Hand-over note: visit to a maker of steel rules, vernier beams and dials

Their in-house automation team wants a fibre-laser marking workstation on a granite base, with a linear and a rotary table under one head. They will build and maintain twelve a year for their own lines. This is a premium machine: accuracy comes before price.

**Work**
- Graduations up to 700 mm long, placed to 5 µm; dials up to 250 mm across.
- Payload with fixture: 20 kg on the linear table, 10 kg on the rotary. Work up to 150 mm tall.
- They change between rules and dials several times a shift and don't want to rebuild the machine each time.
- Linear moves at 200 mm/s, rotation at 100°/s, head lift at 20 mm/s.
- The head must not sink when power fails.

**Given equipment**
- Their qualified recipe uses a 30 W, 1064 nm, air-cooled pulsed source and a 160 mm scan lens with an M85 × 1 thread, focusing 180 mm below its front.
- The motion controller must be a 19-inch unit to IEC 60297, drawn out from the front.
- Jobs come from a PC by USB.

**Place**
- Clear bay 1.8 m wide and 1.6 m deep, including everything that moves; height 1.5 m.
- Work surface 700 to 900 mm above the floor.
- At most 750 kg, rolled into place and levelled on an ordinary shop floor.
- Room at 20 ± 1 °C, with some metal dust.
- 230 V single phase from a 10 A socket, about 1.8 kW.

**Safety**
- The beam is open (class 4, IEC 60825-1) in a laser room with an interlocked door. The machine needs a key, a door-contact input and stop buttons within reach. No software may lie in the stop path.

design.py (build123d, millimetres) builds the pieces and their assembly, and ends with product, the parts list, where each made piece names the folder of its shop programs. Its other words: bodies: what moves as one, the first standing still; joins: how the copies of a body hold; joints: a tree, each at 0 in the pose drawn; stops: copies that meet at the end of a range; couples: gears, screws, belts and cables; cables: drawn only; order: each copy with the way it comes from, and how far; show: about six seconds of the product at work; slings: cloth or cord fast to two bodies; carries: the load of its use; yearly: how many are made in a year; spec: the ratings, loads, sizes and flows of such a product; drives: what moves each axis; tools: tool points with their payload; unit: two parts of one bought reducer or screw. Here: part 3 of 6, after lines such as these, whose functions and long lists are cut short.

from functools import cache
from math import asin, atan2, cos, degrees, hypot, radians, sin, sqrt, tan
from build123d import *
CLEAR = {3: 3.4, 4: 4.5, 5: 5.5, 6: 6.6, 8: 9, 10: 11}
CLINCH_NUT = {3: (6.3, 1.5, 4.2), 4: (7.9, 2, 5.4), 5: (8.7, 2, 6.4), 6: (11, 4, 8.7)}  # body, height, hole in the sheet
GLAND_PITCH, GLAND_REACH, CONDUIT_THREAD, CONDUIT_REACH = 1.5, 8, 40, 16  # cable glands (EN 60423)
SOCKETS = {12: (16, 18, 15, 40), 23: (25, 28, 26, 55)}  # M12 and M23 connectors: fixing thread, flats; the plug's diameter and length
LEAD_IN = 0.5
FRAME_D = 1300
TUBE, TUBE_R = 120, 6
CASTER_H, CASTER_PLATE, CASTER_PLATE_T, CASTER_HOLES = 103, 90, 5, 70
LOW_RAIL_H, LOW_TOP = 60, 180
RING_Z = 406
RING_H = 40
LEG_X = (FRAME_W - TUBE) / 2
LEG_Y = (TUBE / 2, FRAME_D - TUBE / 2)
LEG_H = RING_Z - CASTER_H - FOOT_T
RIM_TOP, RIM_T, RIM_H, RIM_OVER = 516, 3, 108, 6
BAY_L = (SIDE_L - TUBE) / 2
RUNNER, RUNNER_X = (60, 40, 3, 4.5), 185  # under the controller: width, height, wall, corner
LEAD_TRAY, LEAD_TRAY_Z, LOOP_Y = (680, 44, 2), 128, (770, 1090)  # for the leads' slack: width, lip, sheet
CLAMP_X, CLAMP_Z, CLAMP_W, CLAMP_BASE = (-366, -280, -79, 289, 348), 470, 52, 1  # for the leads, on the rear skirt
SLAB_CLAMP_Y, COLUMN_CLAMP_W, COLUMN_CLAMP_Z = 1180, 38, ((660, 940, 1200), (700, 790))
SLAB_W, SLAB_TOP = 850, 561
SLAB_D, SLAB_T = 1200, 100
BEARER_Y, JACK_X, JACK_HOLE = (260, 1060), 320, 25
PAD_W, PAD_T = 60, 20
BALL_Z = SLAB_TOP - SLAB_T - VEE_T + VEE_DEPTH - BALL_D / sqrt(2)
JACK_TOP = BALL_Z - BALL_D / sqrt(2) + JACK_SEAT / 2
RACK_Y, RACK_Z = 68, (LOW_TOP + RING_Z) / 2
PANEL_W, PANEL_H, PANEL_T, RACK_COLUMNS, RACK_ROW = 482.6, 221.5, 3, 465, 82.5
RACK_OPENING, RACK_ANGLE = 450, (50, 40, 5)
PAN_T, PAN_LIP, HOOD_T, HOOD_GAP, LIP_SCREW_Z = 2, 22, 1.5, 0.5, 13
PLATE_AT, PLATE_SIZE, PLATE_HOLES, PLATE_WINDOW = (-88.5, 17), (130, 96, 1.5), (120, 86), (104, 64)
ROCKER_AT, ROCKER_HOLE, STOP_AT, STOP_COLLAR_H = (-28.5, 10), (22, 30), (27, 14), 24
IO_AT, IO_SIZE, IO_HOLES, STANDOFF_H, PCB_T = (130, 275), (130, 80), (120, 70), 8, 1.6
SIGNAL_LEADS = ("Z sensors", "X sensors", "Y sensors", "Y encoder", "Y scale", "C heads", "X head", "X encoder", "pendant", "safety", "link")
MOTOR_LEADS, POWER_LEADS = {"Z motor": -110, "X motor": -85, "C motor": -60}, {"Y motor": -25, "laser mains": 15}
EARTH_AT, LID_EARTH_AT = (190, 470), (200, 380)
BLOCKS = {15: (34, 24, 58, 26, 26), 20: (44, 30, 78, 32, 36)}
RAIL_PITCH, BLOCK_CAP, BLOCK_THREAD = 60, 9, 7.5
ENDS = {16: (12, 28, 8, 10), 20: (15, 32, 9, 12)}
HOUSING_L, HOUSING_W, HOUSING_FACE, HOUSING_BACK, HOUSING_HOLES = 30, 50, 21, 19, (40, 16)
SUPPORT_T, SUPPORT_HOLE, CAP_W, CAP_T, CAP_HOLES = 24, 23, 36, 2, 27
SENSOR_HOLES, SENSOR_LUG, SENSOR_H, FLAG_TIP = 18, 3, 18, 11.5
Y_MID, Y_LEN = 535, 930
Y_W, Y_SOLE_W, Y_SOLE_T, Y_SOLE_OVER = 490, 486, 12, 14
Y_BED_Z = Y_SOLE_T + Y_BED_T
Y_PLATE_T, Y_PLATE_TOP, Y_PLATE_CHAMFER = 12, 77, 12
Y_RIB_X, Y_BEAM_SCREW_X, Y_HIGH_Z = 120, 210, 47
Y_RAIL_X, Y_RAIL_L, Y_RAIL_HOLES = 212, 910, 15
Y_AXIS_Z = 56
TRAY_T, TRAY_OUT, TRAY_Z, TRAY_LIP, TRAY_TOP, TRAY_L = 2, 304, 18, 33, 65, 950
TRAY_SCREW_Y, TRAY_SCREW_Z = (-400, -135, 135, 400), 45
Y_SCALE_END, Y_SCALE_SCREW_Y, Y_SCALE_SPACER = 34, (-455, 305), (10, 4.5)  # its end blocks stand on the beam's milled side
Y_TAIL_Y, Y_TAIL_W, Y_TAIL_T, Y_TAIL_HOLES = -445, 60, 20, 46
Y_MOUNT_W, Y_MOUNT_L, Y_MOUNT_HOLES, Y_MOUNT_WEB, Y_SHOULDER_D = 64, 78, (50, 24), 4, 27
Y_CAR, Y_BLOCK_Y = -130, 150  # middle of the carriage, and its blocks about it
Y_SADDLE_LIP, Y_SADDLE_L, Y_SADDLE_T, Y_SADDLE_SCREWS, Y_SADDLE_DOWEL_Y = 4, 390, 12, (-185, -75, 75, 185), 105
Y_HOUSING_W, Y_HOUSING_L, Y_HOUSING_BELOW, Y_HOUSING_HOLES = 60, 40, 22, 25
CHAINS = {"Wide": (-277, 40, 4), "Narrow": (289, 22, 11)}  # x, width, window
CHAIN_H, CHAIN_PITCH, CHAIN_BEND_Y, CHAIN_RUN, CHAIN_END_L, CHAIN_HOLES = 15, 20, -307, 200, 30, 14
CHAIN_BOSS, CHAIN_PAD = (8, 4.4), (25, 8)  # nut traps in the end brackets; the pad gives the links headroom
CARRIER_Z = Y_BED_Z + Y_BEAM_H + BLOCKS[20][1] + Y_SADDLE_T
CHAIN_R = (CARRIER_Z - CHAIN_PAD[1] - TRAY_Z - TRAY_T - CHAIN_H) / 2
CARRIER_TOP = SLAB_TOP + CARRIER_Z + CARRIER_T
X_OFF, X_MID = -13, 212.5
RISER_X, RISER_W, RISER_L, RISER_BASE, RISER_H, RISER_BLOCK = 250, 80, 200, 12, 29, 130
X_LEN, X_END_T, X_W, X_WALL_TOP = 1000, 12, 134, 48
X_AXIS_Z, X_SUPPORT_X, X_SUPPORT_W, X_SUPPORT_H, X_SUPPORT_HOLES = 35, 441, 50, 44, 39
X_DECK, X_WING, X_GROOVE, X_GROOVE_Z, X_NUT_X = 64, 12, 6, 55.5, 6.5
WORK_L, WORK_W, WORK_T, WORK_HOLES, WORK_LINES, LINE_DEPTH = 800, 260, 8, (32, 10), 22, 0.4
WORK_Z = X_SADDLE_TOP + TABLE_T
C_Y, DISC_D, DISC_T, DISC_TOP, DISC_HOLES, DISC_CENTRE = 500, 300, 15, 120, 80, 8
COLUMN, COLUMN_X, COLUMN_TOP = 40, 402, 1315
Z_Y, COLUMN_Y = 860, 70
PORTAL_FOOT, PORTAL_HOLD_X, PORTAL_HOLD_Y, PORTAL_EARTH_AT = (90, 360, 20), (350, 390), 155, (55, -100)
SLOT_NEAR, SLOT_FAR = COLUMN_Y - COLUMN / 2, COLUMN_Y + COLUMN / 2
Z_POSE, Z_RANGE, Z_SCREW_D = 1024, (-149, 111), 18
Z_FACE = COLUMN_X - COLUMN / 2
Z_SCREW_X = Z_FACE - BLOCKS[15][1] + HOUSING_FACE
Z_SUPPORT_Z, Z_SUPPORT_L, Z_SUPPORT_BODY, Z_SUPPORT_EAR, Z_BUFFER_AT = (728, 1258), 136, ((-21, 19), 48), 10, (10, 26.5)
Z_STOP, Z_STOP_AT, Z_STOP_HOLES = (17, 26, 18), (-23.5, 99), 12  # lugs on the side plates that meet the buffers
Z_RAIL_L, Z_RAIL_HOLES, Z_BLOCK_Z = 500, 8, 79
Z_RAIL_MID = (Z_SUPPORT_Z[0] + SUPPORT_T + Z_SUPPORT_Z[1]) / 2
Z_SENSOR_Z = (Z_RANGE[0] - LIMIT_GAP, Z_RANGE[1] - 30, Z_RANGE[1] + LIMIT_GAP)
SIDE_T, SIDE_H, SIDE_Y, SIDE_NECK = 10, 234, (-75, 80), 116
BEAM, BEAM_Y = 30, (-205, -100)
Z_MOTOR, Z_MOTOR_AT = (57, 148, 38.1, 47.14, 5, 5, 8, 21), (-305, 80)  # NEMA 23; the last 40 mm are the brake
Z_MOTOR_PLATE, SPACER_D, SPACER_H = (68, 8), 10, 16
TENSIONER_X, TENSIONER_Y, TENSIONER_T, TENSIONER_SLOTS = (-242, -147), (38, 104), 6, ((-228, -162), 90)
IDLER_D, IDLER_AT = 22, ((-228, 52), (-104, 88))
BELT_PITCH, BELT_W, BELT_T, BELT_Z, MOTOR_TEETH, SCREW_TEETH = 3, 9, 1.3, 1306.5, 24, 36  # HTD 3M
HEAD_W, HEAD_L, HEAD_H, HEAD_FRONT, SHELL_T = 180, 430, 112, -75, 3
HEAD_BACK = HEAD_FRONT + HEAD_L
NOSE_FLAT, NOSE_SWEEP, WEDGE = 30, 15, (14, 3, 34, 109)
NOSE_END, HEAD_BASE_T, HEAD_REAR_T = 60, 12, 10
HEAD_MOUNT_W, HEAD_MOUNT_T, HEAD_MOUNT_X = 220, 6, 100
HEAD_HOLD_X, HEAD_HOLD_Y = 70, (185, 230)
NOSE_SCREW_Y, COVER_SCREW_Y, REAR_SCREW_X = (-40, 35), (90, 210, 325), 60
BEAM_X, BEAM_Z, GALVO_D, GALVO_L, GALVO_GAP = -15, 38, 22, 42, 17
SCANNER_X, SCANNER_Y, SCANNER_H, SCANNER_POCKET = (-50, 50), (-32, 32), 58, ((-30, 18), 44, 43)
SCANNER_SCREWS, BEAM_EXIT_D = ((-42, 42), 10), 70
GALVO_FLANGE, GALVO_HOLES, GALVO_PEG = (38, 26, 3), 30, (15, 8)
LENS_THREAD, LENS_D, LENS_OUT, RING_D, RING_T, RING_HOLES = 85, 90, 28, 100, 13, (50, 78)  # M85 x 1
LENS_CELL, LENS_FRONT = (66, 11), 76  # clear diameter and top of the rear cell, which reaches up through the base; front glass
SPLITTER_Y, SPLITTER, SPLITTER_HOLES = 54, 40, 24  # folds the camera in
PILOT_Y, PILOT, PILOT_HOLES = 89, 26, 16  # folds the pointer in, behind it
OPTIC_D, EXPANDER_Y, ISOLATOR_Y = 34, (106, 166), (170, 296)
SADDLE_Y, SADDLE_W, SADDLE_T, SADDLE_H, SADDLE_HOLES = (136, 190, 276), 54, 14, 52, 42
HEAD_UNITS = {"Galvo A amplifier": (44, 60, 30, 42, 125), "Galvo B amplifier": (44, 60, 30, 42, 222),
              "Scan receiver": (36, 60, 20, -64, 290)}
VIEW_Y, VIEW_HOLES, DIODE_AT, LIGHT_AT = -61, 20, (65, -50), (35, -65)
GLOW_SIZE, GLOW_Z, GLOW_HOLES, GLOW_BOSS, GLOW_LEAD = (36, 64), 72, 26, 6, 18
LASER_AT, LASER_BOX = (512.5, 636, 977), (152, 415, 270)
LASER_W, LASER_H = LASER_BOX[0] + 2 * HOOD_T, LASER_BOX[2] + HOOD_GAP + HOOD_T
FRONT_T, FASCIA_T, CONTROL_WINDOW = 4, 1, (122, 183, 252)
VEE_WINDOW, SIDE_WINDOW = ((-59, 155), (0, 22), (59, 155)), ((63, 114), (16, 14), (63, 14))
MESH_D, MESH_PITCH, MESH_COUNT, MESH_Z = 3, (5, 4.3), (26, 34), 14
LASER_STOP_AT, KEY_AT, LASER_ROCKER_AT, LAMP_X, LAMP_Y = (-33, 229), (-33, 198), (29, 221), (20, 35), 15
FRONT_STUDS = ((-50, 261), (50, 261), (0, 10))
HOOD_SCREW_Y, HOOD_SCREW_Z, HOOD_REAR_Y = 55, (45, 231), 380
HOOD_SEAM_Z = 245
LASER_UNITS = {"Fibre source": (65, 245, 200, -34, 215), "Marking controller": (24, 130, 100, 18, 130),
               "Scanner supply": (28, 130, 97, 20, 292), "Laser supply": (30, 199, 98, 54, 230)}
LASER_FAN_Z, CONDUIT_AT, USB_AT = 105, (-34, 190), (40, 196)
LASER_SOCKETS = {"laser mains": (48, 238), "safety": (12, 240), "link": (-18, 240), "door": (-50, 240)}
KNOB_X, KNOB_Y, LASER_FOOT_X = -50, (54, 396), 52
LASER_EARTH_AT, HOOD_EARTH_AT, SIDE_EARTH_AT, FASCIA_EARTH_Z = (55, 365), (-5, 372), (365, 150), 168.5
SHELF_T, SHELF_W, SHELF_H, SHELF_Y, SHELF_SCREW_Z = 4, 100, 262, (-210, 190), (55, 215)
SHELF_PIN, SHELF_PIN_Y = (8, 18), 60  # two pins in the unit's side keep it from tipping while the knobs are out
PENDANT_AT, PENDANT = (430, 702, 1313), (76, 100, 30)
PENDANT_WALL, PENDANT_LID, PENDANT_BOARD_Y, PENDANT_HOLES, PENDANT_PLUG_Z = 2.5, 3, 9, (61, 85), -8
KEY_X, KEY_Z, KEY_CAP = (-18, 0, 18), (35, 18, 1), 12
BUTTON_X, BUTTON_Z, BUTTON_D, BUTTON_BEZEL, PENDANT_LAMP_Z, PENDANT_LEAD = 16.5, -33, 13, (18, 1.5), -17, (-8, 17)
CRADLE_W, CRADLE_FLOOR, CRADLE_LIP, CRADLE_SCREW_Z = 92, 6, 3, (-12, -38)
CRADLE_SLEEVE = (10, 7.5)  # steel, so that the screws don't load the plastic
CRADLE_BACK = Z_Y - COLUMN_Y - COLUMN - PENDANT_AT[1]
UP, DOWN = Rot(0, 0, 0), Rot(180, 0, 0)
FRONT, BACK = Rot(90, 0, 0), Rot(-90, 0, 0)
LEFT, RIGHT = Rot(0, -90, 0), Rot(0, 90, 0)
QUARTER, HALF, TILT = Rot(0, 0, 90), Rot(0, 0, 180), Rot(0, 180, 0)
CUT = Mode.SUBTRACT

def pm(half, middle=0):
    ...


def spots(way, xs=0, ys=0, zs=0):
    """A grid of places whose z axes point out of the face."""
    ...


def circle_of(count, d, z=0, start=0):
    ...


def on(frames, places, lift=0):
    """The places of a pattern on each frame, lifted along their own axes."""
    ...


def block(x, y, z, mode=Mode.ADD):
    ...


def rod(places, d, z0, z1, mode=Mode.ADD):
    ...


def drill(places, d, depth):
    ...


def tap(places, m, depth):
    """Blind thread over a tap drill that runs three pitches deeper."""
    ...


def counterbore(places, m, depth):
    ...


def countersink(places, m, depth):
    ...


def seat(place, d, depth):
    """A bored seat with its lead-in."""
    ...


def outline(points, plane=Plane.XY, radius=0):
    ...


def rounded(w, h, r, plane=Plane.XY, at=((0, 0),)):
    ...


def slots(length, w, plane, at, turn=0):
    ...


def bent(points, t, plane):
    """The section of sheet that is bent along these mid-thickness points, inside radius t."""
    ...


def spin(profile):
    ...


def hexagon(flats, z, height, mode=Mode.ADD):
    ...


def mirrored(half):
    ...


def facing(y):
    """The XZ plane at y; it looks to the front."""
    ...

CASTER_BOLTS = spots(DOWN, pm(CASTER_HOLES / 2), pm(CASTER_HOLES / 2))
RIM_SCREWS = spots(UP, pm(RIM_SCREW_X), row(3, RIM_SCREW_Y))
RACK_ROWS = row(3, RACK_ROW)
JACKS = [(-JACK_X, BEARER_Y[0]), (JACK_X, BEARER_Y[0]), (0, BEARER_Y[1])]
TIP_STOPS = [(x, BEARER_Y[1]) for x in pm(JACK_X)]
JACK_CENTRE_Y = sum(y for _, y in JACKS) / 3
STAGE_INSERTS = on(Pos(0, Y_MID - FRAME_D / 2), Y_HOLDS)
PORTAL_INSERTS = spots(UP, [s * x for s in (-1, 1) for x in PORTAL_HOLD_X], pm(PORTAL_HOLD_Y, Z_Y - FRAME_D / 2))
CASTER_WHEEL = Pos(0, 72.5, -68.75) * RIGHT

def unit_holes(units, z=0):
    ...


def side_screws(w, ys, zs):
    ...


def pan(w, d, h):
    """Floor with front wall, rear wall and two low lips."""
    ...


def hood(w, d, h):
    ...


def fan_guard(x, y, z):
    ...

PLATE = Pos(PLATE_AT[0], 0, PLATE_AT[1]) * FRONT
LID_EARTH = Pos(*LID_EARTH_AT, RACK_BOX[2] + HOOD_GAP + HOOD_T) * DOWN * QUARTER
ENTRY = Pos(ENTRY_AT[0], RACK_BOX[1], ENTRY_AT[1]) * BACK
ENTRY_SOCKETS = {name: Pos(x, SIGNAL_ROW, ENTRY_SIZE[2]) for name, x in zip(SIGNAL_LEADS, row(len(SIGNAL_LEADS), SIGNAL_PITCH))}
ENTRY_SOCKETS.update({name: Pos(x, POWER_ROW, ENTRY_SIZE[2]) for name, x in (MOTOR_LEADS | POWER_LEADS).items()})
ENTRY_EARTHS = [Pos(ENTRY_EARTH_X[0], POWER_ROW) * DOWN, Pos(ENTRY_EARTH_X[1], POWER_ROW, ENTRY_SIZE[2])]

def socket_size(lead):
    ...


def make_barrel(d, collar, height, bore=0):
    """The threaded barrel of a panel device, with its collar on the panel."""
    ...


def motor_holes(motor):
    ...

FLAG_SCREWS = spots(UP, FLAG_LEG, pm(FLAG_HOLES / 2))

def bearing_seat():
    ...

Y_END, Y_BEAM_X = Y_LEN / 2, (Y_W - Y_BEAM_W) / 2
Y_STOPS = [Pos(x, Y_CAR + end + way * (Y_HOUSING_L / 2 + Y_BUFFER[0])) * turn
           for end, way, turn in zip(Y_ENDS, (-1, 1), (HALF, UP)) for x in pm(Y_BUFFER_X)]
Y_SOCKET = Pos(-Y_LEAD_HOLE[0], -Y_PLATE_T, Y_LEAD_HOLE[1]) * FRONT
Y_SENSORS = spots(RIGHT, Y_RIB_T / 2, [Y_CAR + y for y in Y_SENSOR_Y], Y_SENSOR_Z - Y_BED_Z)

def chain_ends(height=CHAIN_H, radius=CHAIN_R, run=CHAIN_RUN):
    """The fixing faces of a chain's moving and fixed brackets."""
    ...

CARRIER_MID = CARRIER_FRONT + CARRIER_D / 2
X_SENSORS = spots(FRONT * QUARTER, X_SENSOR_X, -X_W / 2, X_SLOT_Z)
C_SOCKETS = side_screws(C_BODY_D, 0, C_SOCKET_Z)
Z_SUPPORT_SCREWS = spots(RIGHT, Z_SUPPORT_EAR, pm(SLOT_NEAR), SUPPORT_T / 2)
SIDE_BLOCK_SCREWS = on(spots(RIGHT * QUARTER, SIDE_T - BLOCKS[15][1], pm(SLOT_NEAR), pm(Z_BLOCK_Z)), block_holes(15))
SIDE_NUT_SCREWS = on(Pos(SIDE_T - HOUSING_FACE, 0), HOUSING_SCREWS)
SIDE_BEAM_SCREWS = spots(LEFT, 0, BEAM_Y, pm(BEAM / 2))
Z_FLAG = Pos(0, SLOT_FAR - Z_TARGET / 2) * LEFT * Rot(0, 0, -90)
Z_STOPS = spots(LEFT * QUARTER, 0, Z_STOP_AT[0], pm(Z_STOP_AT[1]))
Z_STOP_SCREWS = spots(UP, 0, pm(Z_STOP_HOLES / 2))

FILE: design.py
@cache
def make_z_support():
    face, ((back, front), width), end = Z_SCREW_X - Z_FACE, Z_SUPPORT_BODY, Z_SUPPORT_L / 2
    half = [(front, width / 2), (Z_SUPPORT_EAR, width / 2 + 12), (Z_SUPPORT_EAR, end), (face, end), (face, width / 2), (back, width / 2)]
    with BuildPart() as support:
        extrude(outline(half + [(x, -y) for x, y in reversed(half)], radius=5.5), SUPPORT_T)
        bearing_seat()
        counterbore(Z_SUPPORT_SCREWS, 6, Z_SUPPORT_EAR - face)
        for way, z in ((DOWN, 0), (UP, SUPPORT_T)):
            tap(spots(way, Z_BUFFER_AT[0], pm(Z_BUFFER_AT[1]), z), 4, 6.5)
    return support.part


@cache
def make_side_plate():
    front, (y0, y1) = BEAM_Y[0] - BEAM / 2, SIDE_Y
    half = [(y1, SIDE_H / 2), (y0, SIDE_H / 2), (y0, SIDE_NECK / 2), (front + BEAM, BEAM), (front, BEAM)]
    with BuildPart() as plate:
        extrude(outline(half + [(y, -z) for y, z in reversed(half)], Plane.YZ, 5.5), SIDE_T)
        counterbore(SIDE_BLOCK_SCREWS + SIDE_NUT_SCREWS, 4, SIDE_T)
        drill(SIDE_BEAM_SCREWS, CLEAR[8], SIDE_T)
        tap(on(Z_FLAG, FLAG_SCREWS), 3, 6)
        tap(on(Z_STOPS, Z_STOP_SCREWS), 3, 6.5)
    return plate.part


@cache
def make_z_stop():
    w, length, h = Z_STOP
    with BuildPart() as stop:
        block(pm(w / 2), pm(length / 2), (0, h))
        counterbore(on(Pos(0, 0, h), Z_STOP_SCREWS), 3, h)
    return stop.part


@cache
def make_stepper_plate():
    w, t = Z_MOTOR_PLATE
    with BuildPart() as plate:
        extrude(rounded(w, w, 3), t)
        seat(DOWN, Z_MOTOR[2], t)
        drill(motor_holes(Z_MOTOR), CLEAR[5], t)
    return plate.part


@cache
def make_spacer():
    with BuildPart() as spacer:
        rod([UP], SPACER_D, 0, SPACER_H)
        Hole(CLEAR[5] / 2)
    return spacer.part


@cache
def make_tensioner():
    (x0, x1), (y0, y1), (x, y) = TENSIONER_X, TENSIONER_Y, IDLER_AT[0]
    with BuildPart() as plate:
        extrude(rounded(x1 - x0, y1 - y0, 3, at=[((x0 + x1) / 2 - x, (y0 + y1) / 2 - y)]), -TENSIONER_T)
        extrude(slots(15, CLEAR[5], Plane.XY, [(u - x, TENSIONER_SLOTS[1] - y) for u in TENSIONER_SLOTS[0]], 90), -TENSIONER_T, mode=CUT)
        drill([UP], 6, TENSIONER_T)
    return plate.part


def tip_radius(teeth):
    return teeth * BELT_PITCH / radians(360) - 0.38


PULLEY_HUB, PULLEY_SET_Z = 22, -9.5


@cache
def make_pulley(teeth, bore):
    r, half = tip_radius(teeth), BELT_W / 2 + 0.5
    with BuildPart() as pulley:
        with BuildSketch() as wheel:
            Circle(r)
            with PolarLocations(r - 0.3, teeth):
                Circle(0.9, mode=CUT)
        extrude(wheel.sketch, half, both=True)
        rod(spots(UP, 0, 0, pm(half + 0.5)), 2 * r + 5, -0.5, 0.5)
        rod([UP], PULLEY_HUB, -13, -half)
        Hole(bore / 2 + 0.01)
        drill(spots(FRONT, 0, -PULLEY_HUB / 2, PULLEY_SET_Z), 4, PULLEY_HUB / 2)
    return pulley.part


@cache
def make_idler_stud():
    with BuildPart() as stud:
        spin([(0, -6), (3, -6), (3, 0), (5, 0), (5, 1), (4, 1), (4, 14.2), (5, 14.2), (5, 15), (0, 15)])
    return stud.part


@cache
def make_idler():
    with BuildPart() as idler:
        rod([UP], IDLER_D, 1.1, 14.1)
        Hole(4.03)
    return idler.part


@cache
def make_belt():
    wheels = [((x, 0), tip_radius(SCREW_TEETH)) for x in pm(Z_SCREW_X)]
    wheels += [(IDLER_AT[1], IDLER_D / 2), (IDLER_AT[0], -IDLER_D / 2 - BELT_T), (Z_MOTOR_AT, tip_radius(MOTOR_TEETH))]
    pairs = list(zip(wheels, wheels[1:] + wheels[:1]))
    headings = [atan2(b[1] - a[1], b[0] - a[0]) + asin((ra - rb) / hypot(b[0] - a[0], b[1] - a[1])) for (a, ra), (b, rb) in pairs]

    def rim(centre, r, heading):
        return centre[0] + r * sin(heading), centre[1] - r * cos(heading)

    with BuildPart() as belt:
        with BuildSketch() as loop:
            for grow, mode in ((BELT_T, Mode.ADD), (0, CUT)):
                with BuildLine():
                    for ((a, ra), (b, rb)), way, onward in zip(pairs, headings, headings[1:] + headings[:1]):
                        span = Line(rim(a, ra + grow, way), rim(b, rb + grow, way))
                        TangentArc(span @ 1, rim(b, rb + grow, onward), tangent=span % 1)
                make_face(mode=mode)
        extrude(loop.sketch, BELT_W / 2, both=True)
    return belt.part


# ---------------------------------------------------------------- marking head
HEAD_IN, HEAD_CEILING = HEAD_W / 2 - SHELL_T, HEAD_H - SHELL_T
HEAD_MOUNT_Y = [Z_Y + y - C_Y for y in BEAM_Y]
HEAD_MOUNT_SCREWS = spots(UP, pm(HEAD_MOUNT_X), HEAD_MOUNT_Y)
HEAD_HOLDS = spots(DOWN, pm(HEAD_HOLD_X), HEAD_HOLD_Y)
NOSE_SCREWS = side_screws(HEAD_W, NOSE_SCREW_Y, HEAD_BASE_T / 2)
HEAD_COVER_SCREWS = side_screws(HEAD_W, COVER_SCREW_Y, HEAD_BASE_T / 2)
RING_SCREWS = spots(UP, pm(RING_HOLES[0] / 2), pm(RING_HOLES[1] / 2))
SCANNER_FIXINGS = spots(DOWN, SCANNER_SCREWS[0], pm(SCANNER_SCREWS[1]))
SPLITTER_FIXINGS = spots(DOWN, pm(SPLITTER_HOLES / 2))
PILOT_FIXINGS = spots(DOWN, pm(PILOT_HOLES / 2))
SADDLE_FIXINGS = spots(DOWN, pm(SADDLE_HOLES / 2))
REAR_FIXINGS = spots(DOWN, pm(REAR_SCREW_X))
OPTIC_FIXINGS = (SCANNER_FIXINGS + on(Pos(BEAM_X, SPLITTER_Y), SPLITTER_FIXINGS) + on(spots(UP, BEAM_X, SADDLE_Y), SADDLE_FIXINGS)
                 + on(Pos(BEAM_X, PILOT_Y), PILOT_FIXINGS) + on(Pos(0, HEAD_BACK - HEAD_REAR_T / 2), REAR_FIXINGS))
VIEW_SCREWS = spots(UP, pm(VIEW_HOLES / 2))
DIODES = spots(DOWN, pm(DIODE_AT[0]), DIODE_AT[1])
LIGHTS = spots(DOWN, pm(LIGHT_AT[0]), LIGHT_AT[1])
AXIS_H = BEAM_Z - HEAD_BASE_T

GLOW = Pos(0, HEAD_FRONT + SHELL_T + GLOW_BOSS + PCB_T, GLOW_Z) * FRONT
GLOW_SCREWS = spots(DOWN, pm(GLOW_HOLES / 2))
GALVO_SEATS = [Pos(BEAM_X, 0, SCANNER_H), Pos(0, SCANNER_Y[0], AXIS_H) * FRONT]
GALVO_FACE = SCANNER_H - AXIS_H
GALVO_A, GALVO_B = (Pos(0, 0, HEAD_BASE_T) * place * Pos(0, 0, -GALVO_FACE) * Rot(0, 0, 45) for place in GALVO_SEATS)
GALVO_SCREWS = spots(UP, pm(GALVO_HOLES / 2))


def wedge_outline(inset, plane):
    top, tip, z0, z1 = WEDGE
    return outline(mirrored([(tip / 2 - inset / 2, z0 + 2 * inset), (top / 2 - inset, z1 - inset)]), plane, 0.8)


@cache
def make_head_mount():
    with BuildPart() as mount:
        extrude(rounded(HEAD_MOUNT_W, BEAM_Y[1] - BEAM_Y[0] + BEAM, 3, at=[(0, sum(HEAD_MOUNT_Y) / 2)]), -HEAD_MOUNT_T)
        drill(HEAD_MOUNT_SCREWS, CLEAR[6], HEAD_MOUNT_T)
        countersink(on(UP, HEAD_HOLDS, HEAD_MOUNT_T), 4, HEAD_MOUNT_T)
    return mount.part


@cache
def make_head_base():
    top, front = Pos(0, 0, HEAD_BASE_T), HEAD_FRONT + SHELL_T + 0.3
    with BuildPart() as base:
        extrude(outline(mirrored([(NOSE_FLAT * 2, front), (HEAD_IN, front + 4), (HEAD_IN, HEAD_BACK)])), HEAD_BASE_T)
        Hole(BEAM_EXIT_D / 2)
        counterbore(on(top, RING_SCREWS) + on(top * Pos(0, VIEW_Y), VIEW_SCREWS), 3, HEAD_BASE_T)
        counterbore(OPTIC_FIXINGS, 4, HEAD_BASE_T)
        drill(HEAD_HOLDS + unit_holes(HEAD_UNITS), 4, HEAD_BASE_T)
        drill(DIODES, 10, HEAD_BASE_T)
        drill(LIGHTS + [Pos(0, VIEW_Y)], CLEAR[4], HEAD_BASE_T)  # for their leads
        tap(on(UP, NOSE_SCREWS + HEAD_COVER_SCREWS, -SHELL_T), 3, 6)
    return base.part


@cache
def make_scanner_block():
    (x0, x1), width, depth = SCANNER_POCKET
    with BuildPart() as scanner:
        block(SCANNER_X, SCANNER_Y, (0, SCANNER_H))
        extrude(rounded(x1 - x0, width, 6.5, at=[((x0 + x1) / 2, 0)]), depth, mode=CUT)
        seat(GALVO_SEATS[0], GALVO_D, SCANNER_H - depth + 1)
        seat(GALVO_SEATS[1], GALVO_D, -SCANNER_Y[0] - width / 2 + 8)
        drill(spots(BACK, BEAM_X, SCANNER_Y[1], AXIS_H), 12.5, 14)
        tap(SCANNER_FIXINGS, 4, 10)
        tap(on(GALVO_SEATS, GALVO_SCREWS), 3, 6)
        drill(on(GALVO_SEATS, [Pos(*GALVO_PEG)]), 2.5, 5)
    return scanner.part


@cache
def make_galvo():
    """About the face of its flange; the can is its pilot, and a peg clocks it."""
    w, h, t = GALVO_FLANGE
    tip = GALVO_GAP - GALVO_FACE
    with BuildPart() as galvo:
        rod([UP], GALVO_D - 0.04, tip, tip + GALVO_L)
        chamfer(galvo.edges().filter_by(GeomType.CIRCLE), LEAD_IN)
        extrude(rounded(w, h, 4), t)
        rod([Pos(*GALVO_PEG)], 2.45, -3, 0)
        drill(GALVO_SCREWS, CLEAR[3], t)
        drill([Pos(0, 0, tip)], 4.06, 30)
    return galvo.part


@cache
def make_mirror(length):
    with BuildPart() as glass:
        extrude(outline(mirrored([(4, -length / 2), (8, 3 - length / 2), (8, length / 2 - 3), (4, length / 2)]), Plane.YZ), 0.75, both=True)
        rod([UP], 4, length / 2 - 2, GALVO_GAP + 29.5)
    return glass.part


@cache
def make_lens_ring():
    with BuildPart() as ring:
        spin([(LENS_THREAD / 2, 0), (RING_D / 2, 0), (RING_D / 2, 1 - RING_T), (RING_D / 2 - 1, -RING_T), (LENS_THREAD / 2, -RING_T)])
        tap(RING_SCREWS, 3, 8.5)
    return ring.part


@cache
def make_lens_barrel():
    out, cell, top = LENS_OUT - RING_T, BEAM_EXIT_D / 2 - 0.2, RING_T + LENS_CELL[1]
    with BuildPart() as barrel:
        spin([(LENS_CELL[0] / 2, top), (cell, top), (cell, 11), (LENS_THREAD / 2, 11), (LENS_THREAD / 2, 0), (LENS_D / 2, 0), (LENS_D / 2, 3 - out),
              (LENS_D / 2 - 3, -out), (LENS_FRONT / 2, -out), (LENS_FRONT / 2, 9), (LENS_CELL[0] / 2, 9)])
    return barrel.part


@cache
def make_lens_glass():
    with BuildPart() as glass:
        rod([UP], LENS_FRONT, RING_T - LENS_OUT + 3, 9)
        rod([UP], LENS_CELL[0], 9, RING_T + LENS_CELL[1] - 0.5)
    return glass.part


CAMERA_PORT, POINTER_PORT = Pos(SPLITTER / 2, 0, AXIS_H) * RIGHT, Pos(-PILOT / 2, 0, AXIS_H) * LEFT
C_MOUNT = 25.4  # 1 inch x 32


def combiner(size, port, thread, depth, fixings):
    """A dichroic mirror in a block, which folds one side port toward the scanner."""
    block(pm(size / 2), pm(size / 2), (0, AXIS_H + size / 2))
    drill(spots(FRONT, 0, 0, AXIS_H), 14, size)
    drill([port], thread, depth)
    drill([port], 8, size / 2)
    drill(fixings, 4, 10)


@cache
def make_splitter():
    with BuildPart() as cube:
        combiner(SPLITTER, CAMERA_PORT, C_MOUNT, 6, SPLITTER_FIXINGS)
    return cube.part


@cache
def make_pilot_combiner():
    with BuildPart() as cube:
        combiner(PILOT, POINTER_PORT, 10, 6.5, PILOT_FIXINGS)
    return cube.part


@cache
def make_coaxial_camera():
    with BuildPart() as camera:
        rod([UP], C_MOUNT, -4, 0)
        rod([UP], 30, 0, 34)
        block(pm(14.5), pm(14.5), (34, 64))
    return camera.part


@cache
def make_pointer():
    with BuildPart() as pointer:
        rod([UP], 10, -5, 0)
        rod([UP], 14, 0, 28)
    return pointer.part


@cache
def make_optic(length, boot):
    with BuildPart() as optic:
        rod([UP], OPTIC_D - 0.04, 0, length)
        chamfer(optic.edges().filter_by(GeomType.CIRCLE), 1)
        drill([UP], 14, 3)
        if boot:
            rod([UP], 14, length, length + boot)
    return optic.part


@cache
def make_optic_saddle():
    with BuildPart() as saddle:
        extrude(outline(mirrored([(SADDLE_W / 2, 0), (SADDLE_W / 2, SADDLE_H - 12), (SADDLE_W / 2 - 12, SADDLE_H)]), Plane.XZ), SADDLE_T / 2, both=True)
        seat(Pos(0, -SADDLE_T / 2, AXIS_H) * FRONT, OPTIC_D, SADDLE_T)
        tap(SADDLE_FIXINGS, 4, 10)
        drill([Pos(0, 0, SADDLE_H)], 4, SADDLE_H - AXIS_H)
    return saddle.part


@cache
def make_head_rear():
    h = HEAD_CEILING - HEAD_BASE_T - 0.5
    with BuildPart() as rear:
        extrude(outline(mirrored([(HEAD_IN - 0.5, 0), (HEAD_IN - 0.5, h - 3), (HEAD_IN - 3.5, h)]), Plane.XZ), HEAD_REAR_T / 2, both=True)
        drill(spots(BACK, BEAM_X, 0, AXIS_H), CONDUIT_THREAD + 0.3, HEAD_REAR_T)
        tap(REAR_FIXINGS, 4, 10)
    return rear.part


@cache
def make_head_cover():
    x, z, length = (HEAD_W - SHELL_T) / 2, HEAD_H - SHELL_T / 2, HEAD_BACK - NOSE_END - 0.4
    with BuildPart() as cover:
        extrude(bent(mirrored([(x, 0), (x, z)]), SHELL_T, facing(HEAD_BACK)), length)
        countersink(HEAD_COVER_SCREWS, 3, SHELL_T)
    return cover.part


def nose_body(inset):
    """A block whose two upper front corners are swept back in flat facets."""
    with BuildPart() as body:
        block(pm(HEAD_W / 2 - inset), (HEAD_FRONT + inset, NOSE_END + inset), (-inset, HEAD_H - inset))
        for side in (-1, 1):
            a = Vector(side * NOSE_FLAT / 2, HEAD_FRONT, HEAD_H)
            b = Vector(side * HEAD_W / 2, HEAD_FRONT + NOSE_SWEEP, HEAD_H)
            c = Vector(side * HEAD_W / 2, HEAD_FRONT, 3)
            split(bisect_by=Plane(a, z_dir=(b - a).cross(c - a) * side).offset(inset))
    return body.part


@cache
def make_nose():
    with BuildPart() as nose:
        add(nose_body(0))
        add(nose_body(SHELL_T), mode=CUT)
        bosses = on(GLOW, GLOW_SCREWS, -PCB_T)
        rod(bosses, 6, -GLOW_BOSS - 1, 0)
        drill(bosses, 1.7, GLOW_BOSS + 1)
        extrude(wedge_outline(0, facing(HEAD_FRONT)), -1.5, mode=CUT)
        extrude(wedge_outline(1.2, facing(HEAD_FRONT)), -SHELL_T, mode=CUT)
        countersink(NOSE_SCREWS, 3, SHELL_T)
    return nose.part


@cache
def make_light_wedge():
    with BuildPart() as wedge:
        extrude(wedge_outline(0.2, Plane.XY), 2)
    return wedge.part


@cache
def make_glow_board():
    with BuildPart() as board:
        extrude(rounded(*GLOW_SIZE, 2), PCB_T)
        drill(GLOW_SCREWS, 2.7, PCB_T)
    return board.part


@cache
def make_view_camera():
    with BuildPart() as camera:
        extrude(rounded(28, 20, 2), -15)
        spin([(0, -15), (6, -15), (6, -20), (8, -20), (8, -28), (6, -28), (6, -26), (0, -26)])
        drill(VIEW_SCREWS, 3, 9)
    return camera.part


@cache
def make_focus_diode():
    with BuildPart() as diode:
        spin([(0, -10), (5, -10), (5, 0), (12, 0), (12, 6), (9.5, 10), (0, 10)])
        with Locations((0, 0, 11)):
            Sphere(8.5)
        rod([Pos(0, 0, 11) * Rot(0, 16, 0)], 12, 0, 19)
    return diode.part


@cache
def make_work_light():
    with BuildPart() as light:
        extrude(rounded(30, 10, 2), 2.5)
    return light.part


# ---------------------------------------------------------------- laser unit and pendant
STUDS = [Pos(x, 0, z) * BACK for x, z in FRONT_STUDS]
HOOD_SCREWS = side_screws(LASER_BOX[0], HOOD_SCREW_Y, HOOD_SCREW_Z) + side_screws(LASER_BOX[0], HOOD_REAR_Y, LIP_SCREW_Z)
KNOBS = spots(DOWN, KNOB_X, KNOB_Y)
LAMPS = spots(UP, LAMP_X, LAMP_Y, LASER_H)
HOOD_EARTH = Pos(*HOOD_EARTH_AT, LASER_H) * DOWN * QUARTER
SIDE_EARTH = Pos(LASER_W / 2, *SIDE_EARTH_AT) * LEFT
SHELF_SCREWS = spots(RIGHT, SHELF_T, pm(SLOT_FAR), SHELF_SCREW_Z)
SHELF_X = COLUMN_X + COLUMN / 2
SHELF_PINS = spots(RIGHT, SHELF_T, pm(SHELF_PIN_Y), LIP_SCREW_Z)
PIN_HOLES = spots(LEFT, -LASER_BOX[0] / 2, pm(SHELF_PIN_Y, Z_Y - LASER_AT[1]), LIP_SCREW_Z)
LASER_PORTS = {name: Pos(x, LASER_BOX[1], z) * BACK for name, (x, z) in {**LASER_SOCKETS, "USB": USB_AT, "conduit": CONDUIT_AT}.items()}
MESH = [((i - (MESH_COUNT[0] - 0.5) / 2 + j % 2 / 2) * MESH_PITCH[0], MESH_Z + j * MESH_PITCH[1])
        for i in range(MESH_COUNT[0]) for j in range(MESH_COUNT[1])]


@cache
def make_laser_chassis():
    w, d, h = LASER_BOX
    m, (width, z0, z1) = PAN_T / 2, CONTROL_WINDOW
    with BuildPart() as chassis:
        pan(w, d, h)
        extrude(bent(mirrored([(w / 2 - m, HOOD_SCREW_Y + 12), (w / 2 - m, m)]), PAN_T, Plane.XY.offset(PAN_LIP + 6)), h - PAN_LIP - 12)
        extrude(rounded(width - 8, z1 - z0 + 2, 4, Plane.XZ, [(0, (z0 + z1) / 2 - 2)]), -PAN_T, mode=CUT)
        extrude(rounded(width - 2, 138, 4, Plane.XZ, [(0, 88)]), -PAN_T, mode=CUT)
        drill(STUDS, CLEAR[3], PAN_T)
        drill(HOOD_SCREWS, CLINCH_NUT[3][2], PAN_T)
        drill(KNOBS, CLINCH_NUT[6][2], PAN_T)
        extrude(rounded(24, 12, 4, Plane.XZ, [(4.5, FASCIA_EARTH_Z)]), -PAN_T, mode=CUT)  # for the fascia's earth lug
        drill(unit_holes(LASER_UNITS) + [Pos(*LASER_EARTH_AT)], 4, PAN_T)
        fan_guard(0, d, LASER_FAN_Z)
        drill([LASER_PORTS["conduit"]], CONDUIT_THREAD + 0.3, PAN_T)
        drill([LASER_PORTS["USB"]], 22.3, PAN_T)
        for name in LASER_SOCKETS:
            drill([LASER_PORTS[name]], SOCKETS[socket_size(name)][0] + 0.3, PAN_T)
        drill(PIN_HOLES, SHELF_PIN[0] + 1, PAN_T)
    return chassis.part


@cache
def make_laser_hood():
    with BuildPart() as cover:
        hood(*LASER_BOX)
        drill(HOOD_SCREWS, CLEAR[3], HOOD_T)
        drill(LAMPS, 6.2, HOOD_T)
        drill(PIN_HOLES, SHELF_PIN[0] + 1.5, HOOD_T)
        drill([HOOD_EARTH], 4, HOOD_T)
        block((0, LASER_W), (0, LASER_BOX[1]), (0, HOOD_SEAM_Z + HOOD_GAP), CUT)
    return cover.part


@cache
def make_laser_side():
    with BuildPart() as side:
        block((LASER_BOX[0] / 2, LASER_W / 2), (0, LASER_BOX[1]), (1, HOOD_SEAM_Z))
        drill(HOOD_SCREWS, CLEAR[3], HOOD_T)
        drill([SIDE_EARTH], 4, HOOD_T)
    return side.part


@cache
def make_laser_front():
    width, z0, z1 = CONTROL_WINDOW
    with BuildPart() as front:
        extrude(rounded(LASER_W, LASER_H, 3, at=[(0, LASER_H / 2)]), FRONT_T)
        extrude(rounded(width, z1 - z0, 2, at=[(0, (z0 + z1) / 2)]), FRONT_T, mode=CUT)
        for window in (VEE_WINDOW, SIDE_WINDOW, [(-x, z) for x, z in SIDE_WINDOW]):
            extrude(outline(window, radius=1), FRONT_T, mode=CUT)
        drill([Pos(*at) for at in FRONT_STUDS], 3, FRONT_T)
    return front.part


@cache
def make_fascia():
    holes = ((16.2, [LASER_STOP_AT, KEY_AT]), (CLEAR[3], FRONT_STUDS), (4, [(0, FASCIA_EARTH_Z)]), (MESH_D, MESH))
    with BuildPart() as fascia:
        with BuildSketch():
            with Locations((0, LASER_H / 2)):
                Rectangle(LASER_W - 2, LASER_H - 2)
            with Locations(LASER_ROCKER_AT):
                Rectangle(*ROCKER_HOLE, mode=CUT)
            for d, places in holes:
                with Locations(*places):
                    Circle(d / 2, mode=CUT)
        extrude(amount=FASCIA_T)
    return fascia.part


@cache
def make_keys():
    with BuildPart() as keys:
        block(pm(1), pm(3.5), (-6, 6))
        rod([Pos(0, 0, 15) * RIGHT], 22, -1, 1)
        with Locations(Pos(0, -4, 20)):
            Torus(10, 0.8)
        rod([Pos(0, -19, 20) * RIGHT], 16, -1, 1)
        block(pm(1), (-38, -24), pm(3.5, 20))
    return keys.part


@cache
def make_key_barrel():
    with BuildPart() as barrel:
        add(make_barrel(16, 20, 5))
        block(pm(1), pm(3.5), (-1, 5), CUT)
    return barrel.part


@cache
def make_panel_lamp():
    with BuildPart() as lamp:
        spin([(0, -12), (2.8, -12), (3.5, -HOOD_T - 0.05), (3, -HOOD_T - 0.05), (3, 0), (5, 0), (4.5, 1.5), (2, 3), (0, 3)])
    return lamp.part


@cache
def make_shelf():
    m, half = SHELF_T / 2, SLOT_FAR + 15
    with BuildPart() as shelf:
        extrude(bent([(m, SHELF_H), (m, -m), (SHELF_W, -m)], SHELF_T, Plane.XZ), half, both=True)
        block((2 * SHELF_T + 2, SHELF_W), SHELF_Y, (-SHELF_T, 0))
        drill(SHELF_SCREWS, CLEAR[6], SHELF_T)
        drill(SHELF_PINS, 5, SHELF_T)
        drill(on(Pos(LASER_AT[0] - SHELF_X, LASER_AT[1] - Z_Y), KNOBS), CLEAR[6], SHELF_T)
    return shelf.part


@cache
def make_shelf_pin():
    d, length = SHELF_PIN
    with BuildPart() as pin:
        spin([(0, -SHELF_T), (2.5, -SHELF_T), (2.5, 0), (d / 2, 0), (d / 2, length - 3), (d / 2 - 1.5, length), (0, length)])
        hexagon(3, length, -3, CUT)
    return pin.part


@cache
def make_knob():
    with BuildPart() as knob:
        rod([UP], 34, 8, 19)
        fillet(knob.edges().sort_by(Axis.Z)[-1], 3)
        rod(circle_of(6, 38), 10, 8, 19, CUT)
        rod([UP], 16, 0, 8)
        rod([UP], 6, -10, 0)
    return knob.part


PENDANT_SCREWS = spots(BACK, pm(PENDANT_HOLES[0] / 2), PENDANT_BOARD_Y, pm(PENDANT_HOLES[1] / 2))
PENDANT_KEYS = [(x, z) for z in KEY_Z for x in KEY_X]
PENDANT_BUTTONS = [(x, BUTTON_Z) for x in pm(BUTTON_X)]
PENDANT_BOARD = (PENDANT[0] - 2 * PENDANT_WALL - 1, PENDANT[1] - 2 * PENDANT_WALL - 1)
PENDANT_EXIT = Pos(*PENDANT_LEAD, -PENDANT[1] / 2) * DOWN
CRADLE_SCREWS = spots(FRONT, COLUMN_X - PENDANT_AT[0], CRADLE_BACK, CRADLE_SCREW_Z)


@cache
def make_pendant_case():
    w, h, d = PENDANT
    wall = PENDANT_WALL
    with BuildPart() as case:
        extrude(rounded(w, h, 5, Plane.XZ), PENDANT_LID - d)
        fillet(case.edges().group_by(Axis.Y)[0], 1.5)
        extrude(rounded(w - 2 * wall, h - 2 * wall, 2.5, facing(wall)), -d, mode=CUT)
        rod(PENDANT_SCREWS, 6.5, wall - PENDANT_BOARD_Y, 0)
        drill(PENDANT_SCREWS, 1.7, PENDANT_BOARD_Y - wall)
        extrude(rounded(KEY_CAP + 1, KEY_CAP + 1, 1.5, Plane.XZ, PENDANT_KEYS), -wall, mode=CUT)
        buttons = [Pos(x, 0, z) * FRONT for x, z in PENDANT_BUTTONS]
        rod(buttons, BUTTON_BEZEL[0], 0, BUTTON_BEZEL[1])
        drill(buttons, BUTTON_D + 1, wall)
        drill(spots(FRONT, 0, 0, PENDANT_LAMP_Z), 3.6, wall)
        drill([PENDANT_EXIT], 8, wall)
    return case.part


@cache
def make_pendant_lid():
    w, h, d = PENDANT
    with BuildPart() as lid:
        extrude(rounded(w, h, 5, facing(d)), PENDANT_LID)
        rod(PENDANT_SCREWS, 8, PCB_T, d - PENDANT_BOARD_Y)
        rod(PENDANT_SCREWS, 5, PCB_T + 3, d, CUT)
        drill(PENDANT_SCREWS, 2.6, d)
    return lid.part


@cache
def make_pendant_board():
    with BuildPart() as board:
        extrude(rounded(*PENDANT_BOARD, 2.5), PCB_T)
        drill(spots(UP, pm(PENDANT_HOLES[0] / 2), pm(PENDANT_HOLES[1] / 2)), 2.7, PCB_T)
    return board.part


@cache
def make_key_switch(round_cap):
    with BuildPart() as key:
        block(pm(3), pm(3), (0, 5))
        if round_cap:
            rod([UP], BUTTON_D, 5, PENDANT_BOARD_Y + 4)
        else:
            extrude(rounded(KEY_CAP, KEY_CAP, 1, Plane.XY.offset(5)), PENDANT_BOARD_Y - 3.5)
        fillet(key.edges().group_by(Axis.Z)[-1], 0.8)
    return key.part


@cache
def make_pendant_lamp():
    with BuildPart() as lamp:
        rod([UP], 3, 0, PENDANT_BOARD_Y + 1.5)
        fillet(lamp.edges().sort_by(Axis.Z)[-1], 1.4)
        rod([UP], 4.5, 0, 6)
    return lamp.part


@cache
def make_grommet():
    with BuildPart() as grommet:
        spin([(2.6, -PENDANT_WALL - 1.5), (4.3, -PENDANT_WALL - 1.5), (4.8, -PENDANT_WALL), (4, -PENDANT_WALL), (4, 0), (5.5, 0), (3.6, 8), (2.6, 8)])
    return grommet.part


@cache
def make_cradle():
    w, h, d = PENDANT
    floor = -h / 2
    with BuildPart() as cradle:
        block(pm(CRADLE_W / 2), (-CRADLE_LIP - 0.5, CRADLE_BACK), (floor - CRADLE_FLOOR, 0))
        chamfer(cradle.edges().filter_by(Axis.Y).group_by(Axis.Z)[0], 4)
        block(pm(w / 2 + 0.5), (-0.5, d + 0.5), (floor, 0), CUT)
        block(pm(w / 2 - 2), (-10, 0), (floor, 0), CUT)
        block(pm(7, PENDANT_LEAD[0]), (-10, PENDANT_LEAD[1] + 8), (floor - CRADLE_FLOOR, floor), CUT)
        drill(CRADLE_SCREWS, CRADLE_SLEEVE[0] + 0.3, CRADLE_BACK - d)
        rod(CRADLE_SCREWS, 13, CRADLE_SLEEVE[1], CRADLE_BACK - d, CUT)
    return cradle.part


# ---------------------------------------------------------------- standard parts
SOCKET_KEY = {3: 2.5, 4: 3, 5: 4, 6: 5, 8: 6, 10: 8}
CAP_HEAD = {3: 5.5, 4: 7, 5: 8.5, 6: 10, 8: 13, 10: 16}
BUTTON_HEAD = {3: (5.7, 1.65, 2), 4: (7.6, 2.2, 2.5), 6: (10.5, 3.3, 4), 8: (14, 4.4, 5)}
HEXAGON = {3: (5.5, 2, 2.4), 4: (7, 2.8, 3.2), 6: (10, 4, 5.2), 8: (13, 5.3, 6.8), 20: (30, 12.5, 10)}  # across flats, head, nut
PAN_HEAD = {2.2: (4.2, 1.8), 3: (5.6, 2.4)}


@cache
def make_standard(name):
    kind, size = name.split()
    d, length = [*map(float, size.lstrip("M").split("x")), 0][:2]
    with BuildPart() as part:
        if kind in ("ISO4762", "ISO7380", "ISO7045", "ISO4017", "ISO10642", "ISO4026", "TAPPING"):
            rod([UP], d, -length, 0)
        if kind == "ISO4762":
            rod([UP], CAP_HEAD[d], 0, d)
            hexagon(SOCKET_KEY[d], d, -0.55 * d, CUT)
        elif kind == "ISO7380":
            head, h, key = BUTTON_HEAD[d]
            spin([(0, 0), (head / 2, 0), (head / 2, 0.15 * h), (0.42 * head, 0.6 * h), (0.62 * key, h), (0, h)])
            hexagon(key, h, -0.6 * h, CUT)
        elif kind in ("ISO7045", "TAPPING"):
            head, h = PAN_HEAD[d]
            spin([(0, 0), (head / 2, 0), (head / 2, 0.5 * h), (0.3 * head, h), (0, h)])
            with Locations(Pos(0, 0, h), Pos(0, 0, h) * QUARTER):
                Box(0.5 * head, 0.2 * d, h, mode=CUT)
        elif kind == "ISO4017":
            hexagon(HEXAGON[d][0], 0, HEXAGON[d][1])
        elif kind == "ISO10642":
            spin([(0, 0), (1.11 * d, 0), (0, -1.11 * d)])
            hexagon(BUTTON_HEAD[d][2], 0, -0.4 * d, CUT)
        elif kind == "ISO4026":
            hexagon(d / 2, 0, -2, CUT)
        elif kind in ("ISO4032", "ISO4035"):
            hexagon(HEXAGON[d][0], 0, HEXAGON[d][2])
            Hole(d / 2)
        elif kind == "ISO10511":
            hexagon(HEXAGON[d][0], 0, HEXAGON[d][2])
            rod([UP], HEXAGON[d][0] - 0.4, 0, 1.25 * d)
            Hole(d / 2)
        elif kind == "ISO7089":
            rod([UP], 2 * d, 0, 1.6)
            Hole(d / 2 + 0.2)
        elif kind == "CLINCH":
            rod([UP], CLINCH_NUT[d][0], 0, CLINCH_NUT[d][1])
            rod([UP], CLINCH_NUT[d][2], -0.9, 0)
            Hole(d / 2)
        elif kind == "STANDOFF":
            rod([UP], d + 1.2, 0, length)
            Hole(d / 2)
        elif kind in ("STUD", "ISO2338"):
            rod([UP], d, 0, length)
            chamfer(part.edges().sort_by(Axis.Z)[-1], 0.1 * d)
        elif kind == "BALL":
            Sphere(d / 2)
        elif kind == "FOOT":
            spin([(0, 0), (d / 2, 0), (0.42 * d, -length), (0, -length)])
    return part.part


# ---------------------------------------------------------------- where everything stands
def turned(places, turn=DOWN):
    return [place * turn for place in places]


def lifted(places, lift):
    return on(UP, places, lift)


UPRIGHT = RIGHT * QUARTER
CORNERS = [Pos(x, y) * turn for x in pm(LEG_X) for y, turn in zip(LEG_Y, (UP, HALF))]
CASTERS = lifted(CORNERS, CASTER_H)
CENTRE = Pos(0, FRAME_D / 2)
RIM, SLAB = CENTRE * Pos(0, 0, RIM_TOP), CENTRE * Pos(0, 0, SLAB_TOP)
LOW_Z, RING_MID = LOW_TOP - LOW_RAIL_H / 2, RING_Z + RING_H / 2
SUPPORTS = [Pos(x, y) for x, y in JACKS + TIP_STOPS]
CLAMPS = spots(BACK, CLAMP_X, FRAME_D + RIM_OVER, CLAMP_Z)
SLAB_CLAMPS = spots(UP, [x for x, _, _ in CHAINS.values()], SLAB_CLAMP_Y, SLAB_TOP)
COLUMN_BACK = Z_Y + COLUMN_Y + COLUMN

PANEL, RACK = Pos(0, RACK_Y, RACK_Z), Pos(0, RACK_Y + PANEL_T, LOW_TOP)
SWITCHES = PANEL * PLATE * Pos(0, 0, PLATE_SIZE[2])
RACK_STOP = SWITCHES * Pos(*STOP_AT)
RACK_SCREWS = on(PANEL, spots(FRONT, pm(RACK_COLUMNS / 2), 0, RACK_ROWS))
OUTLETS = {name: RACK * ENTRY * place for name, place in ENTRY_SOCKETS.items()}
INTERFACE = RACK * Pos(*IO_AT)

Y = Pos(0, Y_MID, SLAB_TOP)
Y_SIDES = [Y, Y * HALF]
Y_PLATES = [side * Pos(0, -Y_END) for side in Y_SIDES]
TRAYS = [side * Pos(Y_W / 2, 0, TRAY_Z) for side in Y_SIDES]
Y_RIBS = [side * Pos(-Y_RIB_X, 0, Y_BED_Z) for side in Y_SIDES]
Y_TAIL = Y * Pos(0, Y_TAIL_Y, Y_BED_Z)
Y_SCREW = Y * Pos(0, Y_END + Y_PLATE_T, Y_AXIS_Z) * BACK
Y_SCREW_L = Y_END + Y_PLATE_T - Y_TAIL_Y - Y_TAIL_T / 2
Y_SERVO = Y_SCREW * Pos(0, 0, Y_MOUNT_L) * DOWN * QUARTER
Y_HOUSING = Y * Pos(0, Y_CAR, Y_AXIS_Z)
Y_NUT = Y_HOUSING * Pos(0, Y_HOUSING_L / 2) * BACK * QUARTER
Y_SADDLES = [Y * Pos(x, Y_CAR, CARRIER_Z - Y_SADDLE_T) * turn for x, turn in zip(pm(Y_RAIL_X), (UP, HALF))]
Y_STOP_AT = on(Y * Pos(0, 0, Y_BED_Z), Y_STOPS)
Y_SCALE_FIXINGS = on(Y, spots(RIGHT, Y_W / 2, Y_SCALE_SCREW_Y, TRAY_SCREW_Z))
CARRIER = Pos(0, CARRIER_MID, CARRIER_TOP)
CHAIN_Z = CARRIER_Z - CHAIN_PAD[1] - CHAIN_H / 2 - CHAIN_R
CHAIN_AT = {name: Y * Pos(x, CHAIN_BEND_Y, CHAIN_Z) for name, (x, _, _) in CHAINS.items()}
MOVING_ENDS, FIXED_ENDS = ([place * end for place in CHAIN_AT.values()] for end in chain_ends())

RISERS = spots(UP, pm(RISER_X), X_MID, CARRIER_TOP)
X = Pos(X_OFF, X_MID, CARRIER_TOP + RISER_H)
X_CAR = X * Pos(-X_OFF, 0)
X_SUPPORTS = [X * turn * Pos(SUPPORT_T / 2 - X_SUPPORT_X, 0, X_AXIS_Z) * LEFT for turn in (UP, HALF)]
SEAT_FLOOR = SUPPORT_T - 2 * ENDS[16][2]
X_SCREW = X_SUPPORTS[0] * Pos(0, 0, SEAT_FLOOR)
X_SCREW_L = 2 * (X_SUPPORT_X - SUPPORT_T / 2 + SEAT_FLOOR)
X_SERVO = X * Pos(-X_LEN / 2, 0, X_AXIS_Z) * RIGHT
X_HOUSING = X_CAR * Pos(X_NUT_X, 0, X_AXIS_Z) * LEFT
LEAD_BOX = X * Pos(-X_LEN / 2, 0)
TABLE, WORK = X_CAR * Pos(0, 0, WORK_Z), X_CAR * Pos(0, 0, WORK_Z + WORK_T)

C = Pos(0, C_Y, CARRIER_TOP)

PORTAL = Pos(0, Z_Y)
PORTAL_SIDES = [PORTAL, PORTAL * HALF]
FEET = [side * Pos(-COLUMN_X, 0, SLAB_TOP) for side in PORTAL_SIDES]
GUSSETS = [foot * Pos(-COLUMN / 2, 0) for foot in FEET]
TOP = PORTAL * Pos(0, 0, COLUMN_TOP)
Z_RAILS = on(PORTAL_SIDES, spots(UPRIGHT, -Z_FACE, pm(SLOT_NEAR), Z_RAIL_MID))
Z_BLOCKS = on(PORTAL_SIDES, spots(UPRIGHT, -Z_FACE, pm(SLOT_NEAR), pm(Z_BLOCK_Z, Z_POSE)))
CAP_Y = (BLOCKS[15][2] - BLOCK_CAP) / 2

Z_SUPPORTS = [side * Pos(-Z_SCREW_X, 0, z) for z in Z_SUPPORT_Z for side in PORTAL_SIDES]
Z_BUFFERS = [support * Pos(Z_BUFFER_AT[0], y, z) * way for pair, z, way in ((Z_SUPPORTS[:2], SUPPORT_T, UP), (Z_SUPPORTS[2:], 0, DOWN))
             for support, y in zip(pair, pm(Z_BUFFER_AT[1]))]
Z_SCREWS = lifted(Z_SUPPORTS[2:], SEAT_FLOOR)
Z_SCREW_L = Z_SUPPORT_Z[1] - Z_SUPPORT_Z[0] - ENDS[16][2]
Z_HOUSINGS = [side * Pos(-Z_SCREW_X, 0, Z_POSE) * DOWN for side in PORTAL_SIDES]
SIDE_PLATES = [PORTAL * Pos(0, 0, Z_POSE) * turn * Pos(HOUSING_FACE - Z_SCREW_X, 0) for turn in (UP, TILT)]
Z_SENSORS = on(PORTAL, spots(UPRIGHT, -Z_FACE, SLOT_FAR, [Z_POSE + z for z in Z_SENSOR_Z]))
STEPPER = TOP * Pos(*Z_MOTOR_AT, -SPACER_H - Z_MOTOR_PLATE[1])
SCREW_PULLEYS = [side * Pos(-Z_SCREW_X, 0, BELT_Z) for side in PORTAL_SIDES]
MOTOR_PULLEY = PORTAL * Pos(*Z_MOTOR_AT, BELT_Z)
IDLERS = [TOP * Pos(*IDLER_AT[0], -SPACER_H), TOP * Pos(*IDLER_AT[1]) * DOWN]
SEATS = lifted(X_SUPPORTS + Z_SUPPORTS, SUPPORT_T)
NUT_FLANGES = lifted([X_HOUSING, *Z_HOUSINGS], HOUSING_L / 2)
SENSORS = {"Y": on(Y_RIBS[0], Y_SENSORS), "X": on(X, X_SENSORS), "Z": Z_SENSORS}
SENSOR_LAMP = [Pos(-4.5, 0, SENSOR_H)]

HEAD = Pos(0, C_Y, Z_POSE + BEAM + HEAD_MOUNT_T)
BENCH = HEAD * Pos(0, 0, HEAD_BASE_T)
SPLITTER_AT = BENCH * Pos(BEAM_X, SPLITTER_Y)
PILOT_AT = BENCH * Pos(BEAM_X, PILOT_Y)
OPTIC_SADDLES = on(BENCH, spots(UP, BEAM_X, SADDLE_Y))
HEAD_GLAND = HEAD * Pos(BEAM_X, HEAD_BACK, BEAM_Z) * BACK

LASER, SHELF = Pos(*LASER_AT), Pos(SHELF_X, Z_Y, LASER_AT[2])
FASCIA = LASER * FRONT * Pos(0, 0, FASCIA_T)
LASER_STOP, KEY_SWITCH = FASCIA * Pos(*LASER_STOP_AT), FASCIA * Pos(*KEY_AT)
INLETS = {name: LASER * place for name, place in LASER_PORTS.items()}
USB, CONDUIT = INLETS["USB"], INLETS["conduit"]
Y_OUTLET, (C_MOTOR_OUTLET, C_HEAD_OUTLET) = Y_PLATES[1] * Y_SOCKET, on(C, C_SOCKETS)
CONNECTORS = {
    "Signal": [*(OUTLETS[name] for name in SIGNAL_LEADS), INLETS["safety"], INLETS["link"], Y_OUTLET, C_HEAD_OUTLET],
    "Motor": [*(OUTLETS[name] for name in MOTOR_LEADS), C_MOTOR_OUTLET],
    "Servo": [OUTLETS["Y motor"]], "Feed": [OUTLETS["laser mains"]], "Power": [INLETS["laser mains"]]}
HANDSET = Pos(*PENDANT_AT)
KEYBOARD = HANDSET * Pos(0, PENDANT_BOARD_Y) * FRONT

EARTHED = {  # each sheet's own stud, and the sheet's thickness
    "Rack chassis": (RACK * Pos(*EARTH_AT) * QUARTER, PAN_T), "Rack lid": (RACK * LID_EARTH, HOOD_T),
    "Laser chassis": (LASER * Pos(*LASER_EARTH_AT) * QUARTER, PAN_T), "Laser hood": (LASER * HOOD_EARTH, HOOD_T),
    "Laser side": (LASER * SIDE_EARTH, HOOD_T), "Fascia": (LASER * Pos(0, -FASCIA_T, FASCIA_EARTH_Z) * BACK, FASCIA_T)}
EARTH_LUGS = {name: place * Pos(0, 0, t) for name, (place, t) in EARTHED.items()}
BONDS = [Pos(EARTH_AT[0], y + TUBE / 2, LOW_Z) * BACK * Rot(0, 0, turn) for y, turn in ((FRAME_D / 2, 90), (LEG_Y[1], -90))]
BONDS += [FEET[1] * Pos(*PORTAL_EARTH_AT, PORTAL_FOOT[2]) * Rot(0, 0, -90)]
BONDS += on(RACK * ENTRY, ENTRY_EARTHS)


def unit_at(frame, unit, floor):
    return [frame * Pos(unit[3], unit[4], floor)]


def motor_screws(place, motor):
    return turned(on(place, motor_holes(motor), -motor[5]))


PLACES = {
    # Frame and slab
    "Leg": turned(lifted(CORNERS, RING_Z - LEG_H / 2), LEFT),
    "Side post": on(CENTRE, spots(LEFT, pm(LEG_X), 0, RACK_Z)),
    "Lower side rail": on(CENTRE, spots(QUARTER, pm(LEG_X), 0, LOW_Z)),
    "Lower cross rail": spots(UP, 0, (LEG_Y[0], FRAME_D / 2, LEG_Y[1]), LOW_Z),
    "Top side rail": on(CENTRE, spots(QUARTER, pm(LEG_X), 0, RING_MID)),
    "Top cross rail": spots(UP, 0, LEG_Y, RING_MID),
    "Bearer": spots(UP, 0, BEARER_Y, RING_MID),
    "Runner": spots(QUARTER, pm(RUNNER_X), TUBE + BAY_L / 2, LOW_TOP - RUNNER[1] / 2),
    "Lead tray": [Pos(0, FRAME_D - TUBE - BAY_L / 2, LEAD_TRAY_Z)],
    "Foot plate": CASTERS,
    "Jack pad": lifted(SUPPORTS, RING_Z),
    "Rim post": on(RIM, RIM_SCREWS, -RIM_T),
    "Rack post": [PANEL * turn * Pos(-RACK_OPENING / 2 - RACK_ANGLE[0], PANEL_T) for turn in (UP, TILT)],
    "Caster body": CASTERS,
    "Caster pad": CASTERS,
    "Caster dial": CASTERS,
    "Caster wheel": turned(CASTERS, CASTER_WHEEL),
    "Caster bolt": on(CASTERS, CASTER_BOLTS, CASTER_PLATE_T),
    "Jack post": lifted(SUPPORTS[:3], JACK_TOP),
    "Tip stop": turned(lifted(SUPPORTS[3:], SLAB_TOP - SLAB_T - 101)),
    "Jack nut": turned(lifted(SUPPORTS, RING_Z - PAD_T)),
    "Ball": lifted(SUPPORTS[:3], BALL_Z),
    "Vee block": [Pos(x, y, SLAB_TOP - SLAB_T) * Rot(0, 0, degrees(atan2(JACK_CENTRE_Y - y, -x))) * DOWN for x, y in JACKS],
    "Slab": [SLAB],
    "Stage insert": on(SLAB, STAGE_INSERTS),
    "Portal insert": on(SLAB, PORTAL_INSERTS),
    "Rim": [RIM],
    "Rim screw": on(RIM, RIM_SCREWS),
    "Cable clamp": CLAMPS + SLAB_CLAMPS,
    "Column clamp": [place for x, zs in zip(pm(COLUMN_X), COLUMN_CLAMP_Z) for place in spots(BACK, x, COLUMN_BACK, zs)],
    # Earthing
    "Earth stud": [place for place, _ in EARTHED.values()],
    "Earth lug": list(EARTH_LUGS.values()),
    "Earth nut": lifted(EARTH_LUGS.values(), 1),
    "Bond lug": BONDS,
    "Bond screw": lifted(BONDS, 1),
    # Controller
    "Rack panel": [PANEL],
    "Rack chassis": [RACK],
    "Rack lid": [RACK],
